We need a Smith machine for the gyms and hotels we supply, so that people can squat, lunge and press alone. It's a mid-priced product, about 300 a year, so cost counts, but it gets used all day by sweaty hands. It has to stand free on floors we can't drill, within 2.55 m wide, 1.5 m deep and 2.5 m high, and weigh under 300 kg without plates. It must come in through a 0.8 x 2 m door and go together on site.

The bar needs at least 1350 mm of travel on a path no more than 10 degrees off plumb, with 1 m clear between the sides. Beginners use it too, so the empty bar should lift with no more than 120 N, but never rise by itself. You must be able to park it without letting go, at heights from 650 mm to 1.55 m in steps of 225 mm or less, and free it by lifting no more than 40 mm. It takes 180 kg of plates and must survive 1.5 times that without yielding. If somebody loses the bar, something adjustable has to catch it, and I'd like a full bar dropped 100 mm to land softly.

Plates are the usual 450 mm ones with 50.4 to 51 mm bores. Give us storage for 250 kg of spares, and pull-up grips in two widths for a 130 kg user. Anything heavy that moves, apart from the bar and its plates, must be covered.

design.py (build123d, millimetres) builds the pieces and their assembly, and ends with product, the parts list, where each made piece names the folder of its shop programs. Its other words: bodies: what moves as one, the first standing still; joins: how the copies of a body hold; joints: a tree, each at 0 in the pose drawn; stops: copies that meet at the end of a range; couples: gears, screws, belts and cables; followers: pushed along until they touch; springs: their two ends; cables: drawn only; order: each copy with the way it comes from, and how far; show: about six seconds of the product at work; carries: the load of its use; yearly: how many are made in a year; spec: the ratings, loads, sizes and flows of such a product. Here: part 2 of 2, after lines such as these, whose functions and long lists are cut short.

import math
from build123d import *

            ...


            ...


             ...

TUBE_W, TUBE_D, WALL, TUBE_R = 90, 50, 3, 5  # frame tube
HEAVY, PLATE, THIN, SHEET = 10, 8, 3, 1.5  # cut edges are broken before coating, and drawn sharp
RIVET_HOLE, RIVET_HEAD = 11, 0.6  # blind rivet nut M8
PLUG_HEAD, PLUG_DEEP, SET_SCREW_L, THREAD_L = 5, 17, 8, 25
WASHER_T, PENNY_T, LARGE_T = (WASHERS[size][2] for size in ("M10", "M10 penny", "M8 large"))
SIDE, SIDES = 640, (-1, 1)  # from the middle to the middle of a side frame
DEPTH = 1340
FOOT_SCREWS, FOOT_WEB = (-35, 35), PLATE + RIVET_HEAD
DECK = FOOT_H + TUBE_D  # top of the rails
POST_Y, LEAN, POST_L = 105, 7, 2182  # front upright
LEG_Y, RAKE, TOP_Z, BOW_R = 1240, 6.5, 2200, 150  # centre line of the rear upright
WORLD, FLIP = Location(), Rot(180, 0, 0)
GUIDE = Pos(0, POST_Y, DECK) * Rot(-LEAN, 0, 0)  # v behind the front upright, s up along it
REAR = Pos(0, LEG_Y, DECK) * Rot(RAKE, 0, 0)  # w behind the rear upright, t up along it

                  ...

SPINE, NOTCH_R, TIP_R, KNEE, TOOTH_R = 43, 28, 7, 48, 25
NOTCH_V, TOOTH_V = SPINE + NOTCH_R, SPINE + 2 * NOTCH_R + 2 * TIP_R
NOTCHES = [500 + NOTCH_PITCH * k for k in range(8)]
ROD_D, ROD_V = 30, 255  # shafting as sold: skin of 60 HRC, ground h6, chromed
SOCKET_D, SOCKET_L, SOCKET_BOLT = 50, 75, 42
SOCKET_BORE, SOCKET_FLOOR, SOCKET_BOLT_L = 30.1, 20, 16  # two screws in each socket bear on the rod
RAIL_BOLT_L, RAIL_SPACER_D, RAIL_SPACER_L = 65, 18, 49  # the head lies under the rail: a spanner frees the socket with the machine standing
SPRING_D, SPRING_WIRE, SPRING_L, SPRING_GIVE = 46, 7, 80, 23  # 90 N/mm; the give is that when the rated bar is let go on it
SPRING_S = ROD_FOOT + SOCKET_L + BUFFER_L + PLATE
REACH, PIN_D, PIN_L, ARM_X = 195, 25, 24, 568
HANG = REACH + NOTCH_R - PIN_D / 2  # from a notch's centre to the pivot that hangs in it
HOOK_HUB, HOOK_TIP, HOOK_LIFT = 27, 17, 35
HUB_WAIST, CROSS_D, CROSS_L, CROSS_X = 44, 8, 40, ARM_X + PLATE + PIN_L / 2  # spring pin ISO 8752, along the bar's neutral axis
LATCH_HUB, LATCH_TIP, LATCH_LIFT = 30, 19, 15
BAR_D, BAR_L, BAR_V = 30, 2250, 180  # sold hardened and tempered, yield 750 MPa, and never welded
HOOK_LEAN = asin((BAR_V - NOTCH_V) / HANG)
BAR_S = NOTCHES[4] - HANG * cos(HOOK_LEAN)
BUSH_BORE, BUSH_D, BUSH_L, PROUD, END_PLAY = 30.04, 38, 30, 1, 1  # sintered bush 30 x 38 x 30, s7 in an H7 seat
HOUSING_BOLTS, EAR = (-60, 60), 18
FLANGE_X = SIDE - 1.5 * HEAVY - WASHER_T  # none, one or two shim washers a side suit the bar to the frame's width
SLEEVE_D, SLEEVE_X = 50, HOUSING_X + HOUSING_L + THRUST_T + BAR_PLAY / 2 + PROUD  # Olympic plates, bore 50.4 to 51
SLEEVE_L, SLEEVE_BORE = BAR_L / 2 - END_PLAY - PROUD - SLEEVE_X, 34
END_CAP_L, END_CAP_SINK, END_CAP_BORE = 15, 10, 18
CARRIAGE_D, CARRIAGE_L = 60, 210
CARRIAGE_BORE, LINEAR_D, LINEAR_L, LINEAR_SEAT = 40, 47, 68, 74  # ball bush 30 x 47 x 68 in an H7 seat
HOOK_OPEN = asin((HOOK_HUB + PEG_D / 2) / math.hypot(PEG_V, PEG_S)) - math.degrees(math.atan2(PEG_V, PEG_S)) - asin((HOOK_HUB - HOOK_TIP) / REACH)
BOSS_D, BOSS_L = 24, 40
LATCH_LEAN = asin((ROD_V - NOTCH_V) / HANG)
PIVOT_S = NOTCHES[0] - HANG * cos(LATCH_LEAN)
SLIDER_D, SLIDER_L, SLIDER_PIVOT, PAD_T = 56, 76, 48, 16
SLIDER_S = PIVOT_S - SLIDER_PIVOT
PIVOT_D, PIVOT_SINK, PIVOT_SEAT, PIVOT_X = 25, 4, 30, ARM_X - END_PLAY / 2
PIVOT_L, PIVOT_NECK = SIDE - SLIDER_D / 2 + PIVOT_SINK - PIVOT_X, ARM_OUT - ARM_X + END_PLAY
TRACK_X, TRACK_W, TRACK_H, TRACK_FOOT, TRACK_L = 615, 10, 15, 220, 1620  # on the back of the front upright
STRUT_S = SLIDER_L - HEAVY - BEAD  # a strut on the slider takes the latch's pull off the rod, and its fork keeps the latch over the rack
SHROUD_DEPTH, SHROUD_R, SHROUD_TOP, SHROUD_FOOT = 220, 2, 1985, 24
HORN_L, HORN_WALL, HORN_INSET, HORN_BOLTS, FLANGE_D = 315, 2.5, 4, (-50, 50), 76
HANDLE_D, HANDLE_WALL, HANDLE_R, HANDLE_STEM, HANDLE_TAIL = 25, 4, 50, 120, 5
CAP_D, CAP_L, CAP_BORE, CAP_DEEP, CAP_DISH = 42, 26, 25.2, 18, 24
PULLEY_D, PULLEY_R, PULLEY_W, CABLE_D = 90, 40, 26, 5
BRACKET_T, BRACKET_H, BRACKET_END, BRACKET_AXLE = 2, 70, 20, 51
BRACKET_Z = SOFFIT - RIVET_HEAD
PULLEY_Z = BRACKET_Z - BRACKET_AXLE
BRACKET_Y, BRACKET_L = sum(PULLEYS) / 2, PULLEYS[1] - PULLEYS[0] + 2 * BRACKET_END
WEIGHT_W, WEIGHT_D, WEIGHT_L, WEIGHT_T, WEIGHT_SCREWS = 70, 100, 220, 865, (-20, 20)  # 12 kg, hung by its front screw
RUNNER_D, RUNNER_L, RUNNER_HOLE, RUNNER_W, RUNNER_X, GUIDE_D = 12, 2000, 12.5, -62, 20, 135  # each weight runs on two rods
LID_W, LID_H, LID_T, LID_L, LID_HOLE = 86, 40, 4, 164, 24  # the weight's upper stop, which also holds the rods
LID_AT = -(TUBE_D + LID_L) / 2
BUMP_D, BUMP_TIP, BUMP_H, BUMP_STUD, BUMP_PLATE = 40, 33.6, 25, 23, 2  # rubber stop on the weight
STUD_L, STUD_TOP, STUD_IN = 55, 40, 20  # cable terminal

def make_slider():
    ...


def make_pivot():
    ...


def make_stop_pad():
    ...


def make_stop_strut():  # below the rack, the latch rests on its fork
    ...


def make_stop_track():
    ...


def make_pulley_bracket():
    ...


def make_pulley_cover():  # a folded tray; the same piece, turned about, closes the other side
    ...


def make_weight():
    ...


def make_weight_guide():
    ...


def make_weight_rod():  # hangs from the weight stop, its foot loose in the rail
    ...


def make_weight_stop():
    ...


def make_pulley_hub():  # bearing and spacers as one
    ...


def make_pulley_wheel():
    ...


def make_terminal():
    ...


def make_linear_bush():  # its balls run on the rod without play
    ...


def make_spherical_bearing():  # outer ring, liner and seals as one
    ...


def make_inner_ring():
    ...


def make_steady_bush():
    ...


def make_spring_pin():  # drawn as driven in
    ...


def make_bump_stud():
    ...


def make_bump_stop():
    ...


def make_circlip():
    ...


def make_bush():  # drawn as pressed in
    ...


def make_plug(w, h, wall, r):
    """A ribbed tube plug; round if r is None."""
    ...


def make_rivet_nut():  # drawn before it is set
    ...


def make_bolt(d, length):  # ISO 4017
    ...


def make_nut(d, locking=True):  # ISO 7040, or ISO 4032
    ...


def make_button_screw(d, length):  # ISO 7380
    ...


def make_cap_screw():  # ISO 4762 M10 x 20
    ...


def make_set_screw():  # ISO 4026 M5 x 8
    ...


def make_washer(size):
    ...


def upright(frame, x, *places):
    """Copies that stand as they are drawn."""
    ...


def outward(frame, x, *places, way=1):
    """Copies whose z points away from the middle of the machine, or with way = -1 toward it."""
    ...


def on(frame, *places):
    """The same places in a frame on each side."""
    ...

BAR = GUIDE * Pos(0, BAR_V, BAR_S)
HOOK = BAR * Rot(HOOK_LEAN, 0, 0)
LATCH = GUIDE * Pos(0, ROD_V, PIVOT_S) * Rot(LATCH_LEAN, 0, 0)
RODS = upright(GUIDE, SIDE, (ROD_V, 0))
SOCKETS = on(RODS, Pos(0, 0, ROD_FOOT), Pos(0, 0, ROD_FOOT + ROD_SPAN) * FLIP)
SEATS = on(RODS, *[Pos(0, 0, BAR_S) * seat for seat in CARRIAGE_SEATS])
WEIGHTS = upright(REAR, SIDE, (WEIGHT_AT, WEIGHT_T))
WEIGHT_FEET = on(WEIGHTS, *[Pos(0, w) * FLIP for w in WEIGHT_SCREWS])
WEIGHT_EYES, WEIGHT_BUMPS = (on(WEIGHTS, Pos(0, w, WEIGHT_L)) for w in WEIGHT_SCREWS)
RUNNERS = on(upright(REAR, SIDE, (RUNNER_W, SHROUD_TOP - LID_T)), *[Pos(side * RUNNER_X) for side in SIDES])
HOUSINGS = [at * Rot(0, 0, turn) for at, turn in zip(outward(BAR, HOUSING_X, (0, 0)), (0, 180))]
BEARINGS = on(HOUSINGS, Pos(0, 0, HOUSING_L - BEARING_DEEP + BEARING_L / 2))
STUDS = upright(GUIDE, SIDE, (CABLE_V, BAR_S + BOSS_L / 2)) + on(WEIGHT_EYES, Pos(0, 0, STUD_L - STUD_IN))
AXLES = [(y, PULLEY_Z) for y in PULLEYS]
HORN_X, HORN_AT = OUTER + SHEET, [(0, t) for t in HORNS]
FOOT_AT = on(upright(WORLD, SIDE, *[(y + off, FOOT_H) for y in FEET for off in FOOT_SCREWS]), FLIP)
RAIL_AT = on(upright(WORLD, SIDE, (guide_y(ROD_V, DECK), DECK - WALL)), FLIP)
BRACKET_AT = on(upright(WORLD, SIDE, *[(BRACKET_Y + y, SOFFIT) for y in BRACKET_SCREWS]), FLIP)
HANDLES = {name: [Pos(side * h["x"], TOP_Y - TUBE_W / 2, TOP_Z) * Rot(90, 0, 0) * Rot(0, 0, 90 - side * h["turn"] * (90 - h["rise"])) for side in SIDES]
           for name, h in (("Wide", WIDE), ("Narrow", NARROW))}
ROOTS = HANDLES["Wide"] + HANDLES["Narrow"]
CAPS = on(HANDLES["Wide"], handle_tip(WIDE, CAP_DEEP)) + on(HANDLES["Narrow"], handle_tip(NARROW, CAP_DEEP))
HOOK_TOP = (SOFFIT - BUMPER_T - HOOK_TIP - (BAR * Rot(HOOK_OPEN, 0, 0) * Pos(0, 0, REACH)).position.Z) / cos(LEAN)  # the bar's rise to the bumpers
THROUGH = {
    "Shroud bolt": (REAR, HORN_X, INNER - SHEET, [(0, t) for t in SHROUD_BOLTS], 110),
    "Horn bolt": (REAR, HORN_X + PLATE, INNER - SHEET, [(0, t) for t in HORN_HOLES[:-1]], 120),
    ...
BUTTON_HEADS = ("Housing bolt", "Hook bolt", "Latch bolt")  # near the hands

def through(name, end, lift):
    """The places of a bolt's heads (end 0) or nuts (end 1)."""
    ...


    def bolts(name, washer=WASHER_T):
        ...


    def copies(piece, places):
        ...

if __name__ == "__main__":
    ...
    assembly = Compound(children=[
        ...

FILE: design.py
        *copies(make_slider(), [rod * Pos(0, 0, SLIDER_S) * Rot(0, 0, turn) for rod, turn in zip(RODS, (0, 180))]),  # Slider
        *copies(make_pivot(), outward(LATCH, PIVOT_X + PIVOT_L, (0, 0), way=-1)),  # Pivot
        *copies(make_stop_pad(), on(RODS, Pos(0, 0, SLIDER_S + SLIDER_L))),  # Stop pad

        *copies(make_stop_strut(), [RODS[0] * Pos(0, 0, SLIDER_S + STRUT_S + HEAVY) * Rot(0, 180, 0), RODS[1] * Pos(0, 0, SLIDER_S + STRUT_S)]),  # Stop strut
        *copies(make_stop_track(), upright(GUIDE, TRACK_X, ((TUBE_D + TRACK_H) / 2, TRACK_FOOT))),  # Stop track
        *copies(make_pulley_bracket(), on(upright(WORLD, SIDE, (BRACKET_Y, BRACKET_Z)), Rot(-90, 0, 0))),  # Pulley bracket
        *copies(make_pulley_cover(), on(upright(WORLD, SIDE, (BRACKET_Y, PULLEY_Z)), Rot(0, 0, 180), WORLD)),  # Pulley cover
        *copies(make_weight(), WEIGHTS),  # Counterweight
        *copies(make_weight_guide(), on(WEIGHTS, Pos(0, 0, -PLATE), Pos(0, 0, WEIGHT_L))),  # Weight guide
        *copies(make_weight_rod(), RUNNERS),  # Weight rod
        *copies(make_weight_stop(), on(upright(REAR, SIDE, (LID_AT, SHROUD_TOP)), Rot(-90, 0, 0))),  # Weight stop
        *copies(make_bump_stud(), on(WEIGHT_BUMPS, Pos(0, 0, PLATE) * FLIP)),  # Bump stud
        *copies(make_bump_stop(), on(WEIGHT_BUMPS, Pos(0, 0, PLATE) * FLIP)),  # Bump stop
        *copies(make_pulley_hub(), outward(WORLD, SIDE, *AXLES)),  # Pulley hub
        *copies(make_pulley_wheel(), outward(WORLD, SIDE, *AXLES)),  # Pulley
        *copies(make_terminal(), STUDS),  # Cable terminal
        *copies(make_linear_bush(), SEATS),  # Linear bush
        *copies(make_circlip(), on(SEATS, Pos(0, 0, LINEAR_L))),  # Circlip
        *copies(make_spherical_bearing(), BEARINGS),  # Spherical bearing
        *copies(make_inner_ring(), BEARINGS),  # Inner ring
        *copies(make_steady_bush(), on(HOUSINGS, FLIP)),  # Steady bush
        *copies(make_spring_pin(), on(upright(HOOK, CROSS_X, (CROSS_L / 2, 0)), Rot(-90, 0, 0))),  # Spring pin
        *copies(make_bush(), on(outward(BAR, SLEEVE_X, (0, 0)), Pos(0, 0, -PROUD), Pos(0, 0, SLEEVE_L + PROUD - BUSH_L))),  # Sleeve bush
        *copies(make_bush(), on(RODS, Pos(0, 0, SLIDER_S), Pos(0, 0, SLIDER_S + SLIDER_L - BUSH_L))),  # Slider bush
        *copies(make_plug(TUBE_W, TUBE_D, WALL, TUBE_R), on(upright(WORLD, SIDE, (0, DECK - TUBE_D / 2)), Pos(0, PLUG_HEAD) * Rot(90, 0, 0), Pos(0, DEPTH - PLUG_HEAD) * Rot(-90, 0, 0))
                + upright(GUIDE, SIDE, (0, POST_L))),  # Tube plug
        *copies(make_plug(SLEEVE_D, SLEEVE_D, HORN_WALL, None), outward(REAR, HORN_X + HORN_INSET + HORN_L, *HORN_AT)),  # Horn plug
        *copies(make_plug(HANDLE_D, HANDLE_D, HANDLE_WALL, None), on(ROOTS, FLIP * Pos(0, 0, TUBE_W + HANDLE_TAIL))),  # Handle plug
        *copies(make_rivet_nut(), FOOT_AT + BRACKET_AT),  # Rivet nut
        *bolts("Shroud bolt"),  # Shroud bolt
        *bolts("Horn bolt"),  # Horn bolt
        *bolts("Long bolt"),  # Long bolt
        *bolts("Rear beam bolt"),  # Rear beam bolt
        *bolts("Top beam bolt", PENNY_T),  # Top beam bolt
        *bolts("Rack bolt"),  # Rack bolt
        *bolts("Pulley bolt"),  # Pulley bolt
        *bolts("Housing bolt"),  # Housing bolt
        *bolts("Hook bolt"),  # Hook bolt
        *bolts("Latch bolt"),  # Latch bolt
        *copies(make_washer("M10"), [at for name in list(THROUGH)[:-1] for at in through(name, 0, 0)]),  # Head washer
        *copies(make_washer("M10"), [at for name in THROUGH for at in through(name, 1, 0)]),  # Nut washer
        *copies(make_nut(10), [at for name in THROUGH for at in through(name, 1, WASHER_T)]),  # Lock nut
        *copies(make_washer("M10"), outward(BAR, FLANGE_X + HEAVY, *[(0, s) for s in HOUSING_BOLTS])),  # Shim washer
        *copies(make_washer("M10 penny"), through("Top beam bolt", 0, 0)),  # Penny washer
        *copies(make_bolt(8, SOCKET_BOLT_L), on(SOCKETS, *outward(WORLD, ROD_D / 2 + SOCKET_BOLT_L, (0, SOCKET_BOLT)))),  # Socket bolt
        *copies(make_cap_screw(), on(SOCKETS[1::2], Rot(LEAN + 180, 0, 0) * Pos(0, 0, WALL))),  # Socket screw
        *copies(make_bolt(10, RAIL_BOLT_L), on(RAIL_AT, Pos(0, 0, RAIL_SPACER_L))),  # Rail bolt

        *copies(make_cap_screw(), outward(BAR, BAR_L / 2 + END_CAP_L - END_CAP_SINK, (0, 0))),  # Cap screw
        *copies(make_washer("M10 penny"), outward(LATCH, PIVOT_X, (0, 0), way=-1)),  # Pivot washer
        *copies(make_button_screw(10, 20), outward(LATCH, PIVOT_X - PENNY_T, (0, 0), way=-1)),  # Pivot screw
        *copies(make_washer("M8 large"), on(WEIGHT_FEET + WEIGHT_EYES, Pos(0, 0, PLATE))),  # Guide washer
        *copies(make_button_screw(8, 20), on(WEIGHT_FEET, Pos(0, 0, PLATE + LARGE_T))),  # Guide screw
        *copies(make_nut(8, False), on(WEIGHT_EYES, Pos(0, 0, PLATE + LARGE_T))),  # Jam nut
        *copies(make_button_screw(6, 16), on(RUNNERS, Pos(0, 0, LID_T))),  # Rod screw
        *copies(make_nut(8), on(STUDS[:2], FLIP * Pos(0, 0, BOSS_L))),  # Cable nut
        *copies(make_button_screw(8, 20), on(BRACKET_AT, Pos(0, 0, RIVET_HEAD + BRACKET_T))),  # Bracket screw
        *copies(make_washer("M8 large"), on(FOOT_AT, Pos(0, 0, FOOT_WEB))),  # Foot washer
        *copies(make_button_screw(8, 30), on(FOOT_AT, Pos(0, 0, FOOT_WEB + LARGE_T))),  # Foot screw
        *copies(make_set_screw(), on(CAPS, Pos(HANDLE_D / 2 + SET_SCREW_L, 0, CAP_DEEP / 2) * Rot(0, 90, 0))),  # Set screw
    ])


# ---- Product
S235, S355, FREE = "mild steel S235", "structural steel S355", "free-cutting steel 11SMnPb30"
YELLOW, BLACK = "#dca524 paint", "black paint"

MADE = {
    (S355, YELLOW): ["Rail", "Front upright", "Rear upright", "Rack"],
    (S235, YELLOW): ["Stop track", "Weight stop"],
    ("steel DC01", YELLOW): ["Shroud", "Shroud flank", "Pulley cover"],
    (S235, BLACK): ["Cheek plate", "Horn flange", "Rear beam", "Brace", "Rear plate", "Top plate", "Socket", "Spring cap", "Stop peg", "Cable boss", "Latch spacer",
                    "Latch knob", "Pulley bracket", "Counterweight"],
    (S355, BLACK): ["Top beam", "Wide handle", "Narrow handle", "Carriage tube", "Carriage lug", "Housing", "Housing flange", "Outer hook arm", "Slider",
                    "Latch plate", "Pivot", "Stop strut"],
    (S355, "zinc steel"): ["Distance tube", "Rail spacer"],
    ("alloy steel 42CrMo4", "chrome"): ["Bar"],
    (S355, "chrome"): ["Hook hub", "Inner hook arm"],
    (S235, "chrome"): ["Sleeve"],
    (FREE, "chrome"): ["End cap"],
    ("alloy steel 42CrMo4", "zinc steel"): ["Pin"],
    ("hardened shaft steel", "chrome"): ["Guide rod"],
    ("stainless steel 304", "polished stainless steel"): ["Horn"],
    ("stainless steel 304", "stainless steel"): ["Weight rod"],
    ("spring steel", "blackened steel"): ["Spring"],
    ("aluminium 6061-T6", "aluminium"): ["Grip ring", "Grip cap"],
    ("rubber", "black rubber"): ["Foot", "Collar", "Buffer", "Stop pad", "Bumper"],
    ("acetal (POM)", "black plastic"): ["Thrust washer", "Weight guide"],
    ("ABS", "black plastic"): ["Nameplate"],
}
STANDARD = {  # grade 8.8; screws without a lock nut go in with thread locker
    **{name: f"{'ISO7380' if name in BUTTON_HEADS else 'ISO4017'} M10x{row[-1]}" for name, row in THROUGH.items()},
    **dict.fromkeys(("Head washer", "Nut washer", "Shim washer"), "ISO7089 M10"), "Lock nut": "ISO7040 M10", "Socket bolt": "ISO4017 M8x16", "Rod screw": "ISO7380 M6x16",
    "Rail bolt": f"ISO4017 M10x{RAIL_BOLT_L}", "Socket screw": "ISO4762 M10x20", "Cap screw": "ISO4762 M10x20", "Pivot screw": "ISO7380 M10x20", "Guide screw": "ISO7380 M8x20",
    "Jam nut": "ISO4032 M8", "Cable nut": "ISO7040 M8", "Bracket screw": "ISO7380 M8x20", "Foot screw": "ISO7380 M8x30", "Set screw": "ISO4026 M5x8",
}
PULLEY, BUSH = "nylon cable pulley 90 x 26 with ball bearing, bore 10", ("sintered bronze bush 30 x 38 x 30", "sintered bronze SINT-A50, oil-soaked", "bronze, brass-coloured", 85)
BEARING, BUMP = "spherical plain bearing GE 30 UK-2RS, sealed, PTFE-lined, 30 x 47 x 22", "rubber foot with stud 40 x 25, M8 x 23, 72 kg"
UNITS = {  # name as sold, material, finish, grams
    "Pulley hub": (PULLEY, "steel", "zinc steel", 50), "Pulley": (PULLEY, "PA6", "black plastic", 110),
    "Cable terminal": ("swaged M8 stud terminal of a 5 mm jacketed wire rope", "steel", "zinc steel", 45),
    "Linear bush": ("sealed linear ball bearing ISO 10285 series 3, 30 x 47 x 68, static load 3550 N", "bearing steel", "ground steel", 220),
    "Spherical bearing": (BEARING, "bearing steel", "ground steel", 80), "Inner ring": (BEARING, "bearing steel", "ground steel", 80),
    "Steady bush": ("flanged sintered bush 30 x 38 x 20, flange 46 x 4", *BUSH[1:3], 70),
    "Spring pin": ("slotted spring pin ISO 8752 8 x 40, heavy duty, 42.76 kN", "spring steel", "oiled spring steel", 9),
    "Bump stud": (BUMP, "zinc steel", "zinc steel", 25), "Bump stop": (BUMP, "rubber", "black rubber", 29),
    "Rivet nut": ("blind rivet nut M8, reduced head, sheet 0.5-3, steel", "zinc steel", "zinc steel", 5),
    "Circlip": ("bore circlip DIN 472 47 x 1.75, groove 49.5 x 1.85", "spring steel", "blackened spring steel", 6),
    "Sleeve bush": BUSH, "Slider bush": BUSH,
    "Tube plug": ("ribbed plug for tube 90 x 50 x 3", "polyethylene", "black plastic", 28),
    "Horn plug": ("tube end plug or cap, plug for tube dia. 50 x 1-2.5", "polyethylene", "black plastic", 11),
    "Handle plug": ("ribbed plug for round tube 25 x 4", "polyethylene", "black plastic", 3),
    "Wide grip": ("rubber grip tube 24 x 32, 310 long", "rubber", "black rubber", 110), "Narrow grip": ("rubber grip tube 24 x 32, 250 long", "rubber", "black rubber", 90),
    **dict.fromkeys(("Penny washer", "Pivot washer"), ("large or penny washer M10, 40 x 1.5, zinc steel", "mild steel", "zinc steel", 14)),
    **dict.fromkeys(("Foot washer", "Guide washer"), ("large or penny washer ISO7093 M8, 24 x 2, zinc steel", "mild steel", "zinc steel", 6)),
}
pieces = {name: {"folder": name.lower().replace(" ", "_"), "material": material, "finish": finish} for (material, finish), names in MADE.items() for name in names}
pieces |= {name: {"bought": size, "finish": "zinc steel"} for name, size in STANDARD.items()}
pieces |= {name: dict(zip(("bought", "material", "finish", "grams"), unit)) for name, unit in UNITS.items()}
pieces["Circlip"]["flexible"] = True
for name, male, start, end in [("Cable terminal", True, 0, -STUD_L), ("Bump stud", True, 0, BUMP_STUD), ("Rivet nut", False, -8.4, -16.4)]:
    pieces[name]["threads"] = [{"male": male, "d": 8, "pitch": 1.25, "from": [0, 0, start], "to": [0, 0, end]}]
pieces["Counterweight"]["threads"] = [{"male": False, "d": 8, "pitch": 1.25, "from": [0, w, start], "to": [0, w, end]}
                                      for w in WEIGHT_SCREWS for start, end in [(WEIGHT_L, WEIGHT_L - THREAD_L), (0, THREAD_L)]]


def named(name, k, n=1, skip=0):
    """The n copies of a piece on side k (0 left, 1 right)."""
    return [f"{name}-{skip + k * n + i + 1}" for i in range(n)]


def one_each(k, *names):
    return [f"{name}-{k + 1}" for name in names]


def bolt_set(name, k):
    """Head washers, bolts, nut washers and nuts of one kind of through bolt on side k."""
    n, skip = len(THROUGH[name][3]), sum(2 * len(THROUGH[other][3]) for other in list(THROUGH)[:list(THROUGH).index(name)])
    washers = named("Penny washer", k, n) if name == "Top beam bolt" else named("Head washer", k, n, skip)
    return [washers, named(name, k, n), named("Nut washer", k, n, skip), named("Lock nut", k, n, skip)]


def put(copies, way, travel=40):
    return {"put": [copies] if isinstance(copies, str) else copies, "from": way, "travel": travel}


def group(name, first, *steps):
    return {"group": name, "steps": [{"put": [first]}, *steps]}


def bolt_up(name, k):
    _, head, nut, _, length = THROUGH[name]
    way = X * SIDES[k] * (1 if head > nut else -1)
    return [put(copies, *move) for copies, move in zip(bolt_set(name, k), [(way, 10), (way, length + 5), (-way, 25), (-way, 25)])]


def point(frame, *xyz):
    return (frame * Pos(*xyz)).position


def lift(height, seconds):
    return {"move": {"lift": height, **{f"Pulley-{i}": math.degrees(-height / PULLEY_R) for i in range(1, 5)}}, "seconds": seconds}


def hang_angle(run, drop):
    """The lean at which an arm's pin lies in a notch whose centre is run before its pivot and drop above it."""
    gap = math.hypot(run, drop)
    return math.degrees(math.atan2(run, drop) + math.acos((REACH ** 2 + gap ** 2 - (HANG - REACH) ** 2) / (2 * REACH * gap)))


X, Y, Z = Vector(1, 0, 0), Vector(0, 1, 0), Vector(0, 0, 1)
V, S, T = Y * cos(LEAN) - Z * sin(LEAN), Y * sin(LEAN) + Z * cos(LEAN), Z * cos(RAKE) - Y * sin(RAKE)
TWIST = [HOOK_LEAN - asin((BAR_V - SPINE - PIN_D / 2) / REACH), HOOK_LEAN - HOOK_OPEN]
LATCH_OPEN = asin((ROD_D + PIN_D) / 2 / REACH)  # its knob lies against the rod
SWING = [LATCH_LEAN - hang_angle(ROD_V - NOTCH_V, NOTCHES[0] - PIVOT_S - LATCH_LIFT), LATCH_LEAN - LATCH_OPEN]
SET = [SPRING_S + SPRING_L - SPRING_GIVE + PLATE - SLIDER_S, BAR_S + HOOK_TOP - CARRIAGE_L / 2 - PIN_D / 2 - REACH * cos(LATCH_OPEN) - PIVOT_S]
LIFT = [SET[0] + SLIDER_S + SLIDER_L + PAD_T - BAR_S + CARRIAGE_L / 2, HOOK_TOP]  # down to the stops, with these on their springs
SWUNG = 5  # the weight's rods are stood in the rail and swung in under their stop

bodies = {"frame": ["Rail-1"], "carriage": [], "bar": ["Bar-1"]}
joints = [
    {"name": "lift", "type": "slide", "on": "frame", "moves": "carriage", "at": point(RODS[0], 0, 0, BAR_S), "axis": S, "range": LIFT,
     "after": {"twist": TWIST[1], "left stop": SET[0], "right stop": SET[0]}, "holds_by": "hand"},  # the hooks hold it in any notch, the hands only in between
    {"name": "twist", "type": "hinge", "on": "carriage", "moves": "bar", "at": BAR.position, "axis": -X, "range": TWIST, "after": {"lift": HOOK_LIFT}, "holds_by": "hand"},
]
stops = [{"joint": "lift", "at": LIFT[0], "between": ["Carriage tube-1", "Stop pad-1"]}, {"joint": "lift", "at": LIFT[1], "between": ["Outer hook arm-1", "Bumper-1"]},
         {"joint": "twist", "at": TWIST[0], "between": ["Pin-1", "Rack-1"]}, {"joint": "twist", "at": TWIST[1], "between": ["Outer hook arm-1", "Stop peg-1"]}]
joins = [["Nameplate-1", "Rear beam-1", "glue"]]  # foam tape
couples, followers, springs, cables, sides, bar_steps, top_steps, rear_steps, last_steps = ([] for _ in range(9))

for k, hand in enumerate(("left", "right")):
    n, out, x = k + 1, X * SIDES[k], SIDE * SIDES[k]
    sleeve, stop, latch, weight, buffer = (f"{hand} {body}" for body in ("sleeve", "stop", "latch", "weight", "buffer"))
    sockets, seats, clips = named("Socket", k, 2), named("Linear bush", k, 2), named("Circlip", k, 2)
    sleeve_bushes, slider_bushes, guides, guide_screws, runners = (
        named(name, k, 2) for name in ("Sleeve bush", "Slider bush", "Weight guide", "Guide screw", "Weight rod"))
    foot_nuts, bracket_nuts, bump = named("Rivet nut", k, 4), named("Rivet nut", k, 2, 8), one_each(k, "Bump stud", "Bump stop")
    under = [guides[:1], named("Distance tube", k, 2, 8), named("Guide washer", k, 2), guide_screws]
    over = [guides[1:], [f"Distance tube-{n + 12}", f"Distance tube-{n + 14}"], [f"Guide washer-{n + 4}"], bump, [f"Jam nut-{n}"], [f"Cable terminal-{n + 2}"]]
    horns = list(zip(*(named(name, k, 3) for name in ("Horn flange", "Horn", "Horn plug", "Collar"))))
    handles = [(f"{kind} handle-{n}", f"{kind} grip-{n}", n + skip) for kind, skip in (("Wide", 0), ("Narrow", 2))]

    bodies["carriage"] += [*one_each(k, "Carriage tube", "Carriage lug", "Stop peg", "Cable boss", "Housing", "Housing flange", "Cable terminal", "Cable nut"),
                           *seats, *clips, *named("Shim washer", k, 2), *sum(bolt_set("Housing bolt", k), []),
                           *one_each(k, "Spherical bearing", "Steady bush", "Thrust washer")]  # bush and washer float
    bodies["bar"] += one_each(k, "Hook hub", "Spring pin", "Inner hook arm", "Outer hook arm", "Pin", "Inner ring", "End cap", "Cap screw") + sum(bolt_set("Hook bolt", k), [])
    bodies[sleeve] = [f"Sleeve-{n}", f"Collar-{n + 6}", *sleeve_bushes]
    bodies[stop] = one_each(k, "Slider", "Pivot", "Stop strut", "Stop pad", "Pivot washer", "Pivot screw") + slider_bushes
    bodies[latch] = one_each(k, "Latch plate", "Latch spacer", "Latch knob") + one_each(k + 2, "Latch plate", "Pin") + sum(bolt_set("Latch bolt", k), [])
    bodies[weight] = sum(under + over, [f"Counterweight-{n}"])
    bodies[buffer] = one_each(k, "Spring cap", "Spring")

    joints += [
        {"name": sleeve, "type": "hinge", "on": "bar", "moves": sleeve, "at": point(BAR, x, 0, 0), "axis": X},
        {"name": stop, "type": "slide", "on": "frame", "moves": stop, "at": point(RODS[k], 0, 0, PIVOT_S), "axis": S, "range": SET,
         "after": {"twist": TWIST[1], "lift": LIFT[1], latch: SWING[1]}, "holds_by": [f"Pin-{n + 2}", f"Rack-{n}"]},  # in the notches only: a hand holds it in between
        {"name": latch, "type": "hinge", "on": stop, "moves": latch, "at": point(LATCH, x, 0, 0), "axis": -X, "range": SWING, "after": {stop: LATCH_LIFT},
         "holds_by": [f"Pin-{n + 2}", f"Rack-{n}"]},  # the swing at a notch: elsewhere it falls 6 degrees further, onto the strut
        {"name": weight, "type": "slide", "on": "frame", "moves": weight, "at": WEIGHTS[k].position, "axis": T, "range": [-LIFT[1], -LIFT[0]]},
        {"name": buffer, "type": "slide", "on": "frame", "moves": buffer, "at": point(RODS[k], 0, 0, SPRING_S + SPRING_L), "axis": S,
         "range": [-SPRING_GIVE, 0]},  # an overload presses it 11 further
    ]
    stops += [{"joint": stop, "at": SET[0], "between": one_each(k, "Slider", "Spring cap")}, {"joint": stop, "at": SET[1], "between": one_each(k, "Latch knob", "Carriage tube")},
              {"joint": latch, "at": SWING[0], "between": [f"Pin-{n + 2}", f"Rack-{n}"]}, {"joint": latch, "at": SWING[1], "between": one_each(k, "Latch knob", "Guide rod")}]
    couples.append({"follows": weight, "drive": "lift", "ratio": -1, "cable": True})
    followers.append({"joint": buffer, "between": one_each(k, "Spring cap", "Slider"), "toward": 1})
    springs.append({"copy": f"Spring-{n}", "from": ["frame", point(RODS[k], 0, 0, SPRING_S)], "to": [buffer, point(RODS[k], 0, 0, SPRING_S + SPRING_L)]})
    front, rear = (Vector(x, *axle) for axle in AXLES)
    for pulley, axle in zip(named("Pulley", k, 2), (front, rear)):
        bodies[pulley] = [pulley]
        joints.append({"name": pulley, "type": "hinge", "on": "frame", "moves": pulley, "at": axle, "axis": X})
    cables.append({"d": CABLE_D, "finish": "black plastic", "through": [
        ["carriage", point(STUDS[k], 0, 0, STUD_TOP), S], ["frame", front - V * PULLEY_R, S], ["frame", front + Z * PULLEY_R, Y],
        ["frame", rear + Z * PULLEY_R, Y], ["frame", rear + T.cross(X) * PULLEY_R, -T], [weight, point(STUDS[k + 2], 0, 0, STUD_TOP), -T]]})

    # Welds are MIG fillets, the stainless horns' TIG with 309L; the track's are stitched, the shroud's lap is spot-welded; the handles are welded at the back of the beam
    welds = [("Front upright", "Rail"), ("Rear upright", "Rail"), ("Rear upright", "Front upright"), ("Carriage lug", "Carriage tube"), ("Cable boss", "Carriage tube"),
             ("Stop peg", "Carriage lug"), ("Housing flange", "Housing"), ("Pivot", "Slider"), ("Brace", "Rear plate"), ("Shroud flank", "Shroud"),
             ("Inner hook arm", "Hook hub"), ("Stop strut", "Slider"), ("Stop track", "Front upright"), ("Weight stop", "Rear upright")]
    joins += [[*one_each(k, *pair), "weld"] for pair in welds]
    joins += [[f"{name}-{n}", f"{to}-1", "weld"] for name, to in [("Rear plate", "Rear beam"), ("Brace", "Rear beam"), ("Top plate", "Top beam"),
                                                                  ("Wide handle", "Top beam"), ("Narrow handle", "Top beam")]]
    pressed = {"Housing": [f"Spherical bearing-{n}"], "Hook hub": [f"Spring pin-{n}"], "Sleeve": [*sleeve_bushes, f"Collar-{n + 6}"], "Slider": slider_bushes,
               "Rail": named("Tube plug", k, 2), "Front upright": [f"Tube plug-{n + 4}"]}
    joins += [[copy, f"{host}-{n}", "press"] for host, guests in pressed.items() for copy in guests]  # rubber is stretched on
    joins += [[*one_each(k, "Stop pad", "Slider"), "glue"], [*one_each(k, "Bumper", "Rear upright"), "glue"], [f"Spring pin-{n}", "Bar-1", "press"]]
    joins += [[nut, f"{host}-{n}", "crimp"] for host, nuts in (("Rail", foot_nuts), ("Rear upright", bracket_nuts)) for nut in nuts]
    joins += [[clip, f"Carriage tube-{n}", "snap"] for clip in clips]
    for plate, horn, plug, collar in horns:
        joins += [[horn, plate, "weld"], [plug, horn, "press"], [collar, horn, "press"]]
    for handle, grip, i in handles:
        joins += [[grip, handle, "press"], [f"Handle plug-{i}", handle, "press"]]

    sides += [
        group(f"{hand} carriage", f"Carriage tube-{n}", put(f"Carriage lug-{n}", -V), put(f"Cable boss-{n}", V), put(f"Stop peg-{n}", -out),
              put(seats[0], S, 80), put(seats[1], -S, 80), put(clips[0], S), put(clips[1], -S)),
        group(stop, f"Slider-{n}", put(f"Pivot-{n}", -out), put(f"Stop strut-{n}", -V), put(slider_bushes[0], -S), put(slider_bushes[1], S), put(f"Stop pad-{n}", S),
              *[put(copy, -out, 60) for copy in (f"Latch plate-{n + 2}", f"Latch spacer-{n}", f"Pin-{n + 2}", f"Latch plate-{n}", f"Pivot washer-{n}", f"Pivot screw-{n}")],
              put(f"Latch knob-{n}", out), *bolt_up("Latch bolt", k)),
        group(f"{hand} guide", f"Guide rod-{n}", put(f"@{hand} carriage", S, 1200), put(f"@{stop}", -S, 550),
              *[put(copy, -S, 200) for copy in (*one_each(k, "Spring cap", "Spring"), f"Spring cap-{n + 2}", f"Buffer-{n}", sockets[0])], put(sockets[1], S, 80),
              *[put(named("Socket bolt", k, 4)[i::2], X * side) for i, side in enumerate(SIDES)]),
        group(weight, f"Counterweight-{n}", *[put(copies, -T) for copies in under], *[put(copies, T, 60) for copies in over], put(runners, T, 1150)),
        *[group(horn, plate, put(horn, out), put(plug, out)) for plate, horn, plug, _ in horns],
        group(f"{hand} shroud", f"Shroud-{n}", put(f"Shroud flank-{n}", -X)),
        group(f"{hand} side", f"Rail-{n}", put(f"Front upright-{n}", Z), put(f"Stop track-{n}", V), put(f"Rear upright-{n}", Y, 150), put(f"Weight stop-{n}", -Y),
              put(f"Tube plug-{2 * n - 1}", -Y), put(f"Tube plug-{2 * n}", Y), put(f"Tube plug-{n + 4}", S),
              *[put(copies, -Z) for copies in (foot_nuts + bracket_nuts, named("Foot", k, 2), *[named(name, k, 4) for name in ("Distance tube", "Foot washer", "Foot screw")],
                                               f"Bumper-{n}", f"Pulley bracket-{n}")],
              put(named("Bracket screw", k, 2), -Z, 100),
              {"put": [f"@{weight}"], "turn": {"at": Vector(x, rear_y(RUNNER_W, DECK - WALL / 2), DECK - WALL / 2), "axis": X, "angle": SWUNG},
               "path": [T.rotate(Axis.X, SWUNG) * 35, Y * -100]}, put(named("Rod screw", k, 2), T, 20),
              put(f"@{hand} shroud", -Y, 260), *bolt_up("Shroud bolt", k), *[put(f"@{horn[1]}", out) for horn in horns], *bolt_up("Horn bolt", k),
              {"put": [f"@{hand} guide"], "path": [Y * 20, out * -150]}, put(f"Socket screw-{n}", Z, 80),
              *[put(copy, -Z, 70) for copy in one_each(k, "Rail spacer", "Rail bolt")],
              put(one_each(2 * k + 1, "Pulley hub", "Pulley"), -Y - Z, 100), put(one_each(2 * k, "Pulley hub", "Pulley"), -Z, 80),  # with the cable laid over them
              *[put(cover, X * side) for cover, side in zip(named("Pulley cover", k, 2), SIDES)],  # closed round the cable
              *bolt_up("Pulley bolt", k), put(f"Cable terminal-{n}", S, 200), put(f"Cable nut-{n}", -S, 100)),
        group(f"{hand} housing", f"Housing-{n}", put(f"Housing flange-{n}", -out), put(one_each(k, "Spherical bearing", "Inner ring"), out), put(f"Steady bush-{n}", -out),
              *bolt_up("Housing bolt", k)[:2], put(named("Shim washer", k, 2), out)),
        group(f"{hand} hook", f"Hook hub-{n}", put(f"Inner hook arm-{n}", -out), put(f"Pin-{n}", out), put(f"Outer hook arm-{n}", out), *bolt_up("Hook bolt", k)),
        group(sleeve, f"Sleeve-{n}", put(sleeve_bushes[0], -out), put(sleeve_bushes[1], out)),
    ]
    bar_steps += [put(f"@{hand} hook", out, 600), put(f"Spring pin-{n}", HOOK.y_axis.direction, 50),
                  *[put(copy, out, 600) for copy in (f"@{hand} housing", f"Thrust washer-{n}", f"@{sleeve}")], put(f"End cap-{n}", out), put(f"Cap screw-{n}", out)]
    for handle, grip, i in handles:
        cap = CAPS[i - 1]
        top_steps += [{"put": [f"Grip ring-{i}"], "along": handle}, {"put": [grip], "along": handle}, put(f"Grip cap-{i}", cap.z_axis.direction, 20),
                      put(f"Set screw-{i}", cap.x_axis.direction, 10), put(f"Handle plug-{i}", Y)]
    rear_steps += [put(f"Rear plate-{n}", out), put(f"Brace-{n}", Y)]
    last_steps += [*bolt_up("Housing bolt", k)[2:], put(f"Cheek plate-{n}", out),
                   *bolt_up("Top beam bolt", k), *bolt_up("Rear beam bolt", k), *bolt_up("Long bolt", k),
                   {"put": [f"Rack-{n}"], "path": [S * -40, V * -200]}, *bolt_up("Rack bolt", k), put([horn[3] for horn in horns] + [f"Collar-{n + 6}"], out, 480)]

# Weldments are coated before anything else goes on them. Bar and stops lie on the springs until the racks are on, but are fitted here as drawn
order = [
    *sides,
    group("barbell", "Bar-1", *bar_steps),
    group("top beam", "Top beam-1", put("Top plate-1", -X), put("Top plate-2", X), *[put(f"{kind} handle-{n}", -Y, 110) for kind in HANDLES for n in (1, 2)], *top_steps),
    group("rear beam", "Rear beam-1", *rear_steps, put("Nameplate-1", -Y)),
    {"put": ["@left side"]}, put("@barbell", X, 650), put("@right side", X, 650), put("@top beam", Z, 120), put("@rear beam", Y, 150), *last_steps,
]

product = {
    "name": "Counterbalanced Smith machine", "yearly": 300, "pieces": pieces, "bodies": bodies, "joins": joins, "joints": joints, "stops": stops,
    "couples": couples, "followers": followers, "springs": springs, "cables": cables, "order": order,
    "carries": [{"on": ["Sleeve-1", "Sleeve-2"], "newtons": 2000}, {"on": ["Stop pad-1", "Stop pad-2"], "newtons": 2000},
                {"on": ["Wide grip-1", "Wide grip-2"], "newtons": 1500}, {"on": ["Horn-6"], "newtons": 600}],
    "show": [lift(HOOK_LIFT, 0.5), {"move": {"twist": TWIST[1]}, "seconds": 0.5}, lift(-450, 1.3), lift(550, 1.8), lift(HOOK_LIFT, 1.1),
             {"move": {"twist": 0}, "seconds": 0.5}, lift(0, 0.4)],
    "spec": {"size": [2280, 1340, 2250], "work": [{"drive": "lift", "by": "arm", "out": "left weight", "travel": 1500}]},
}
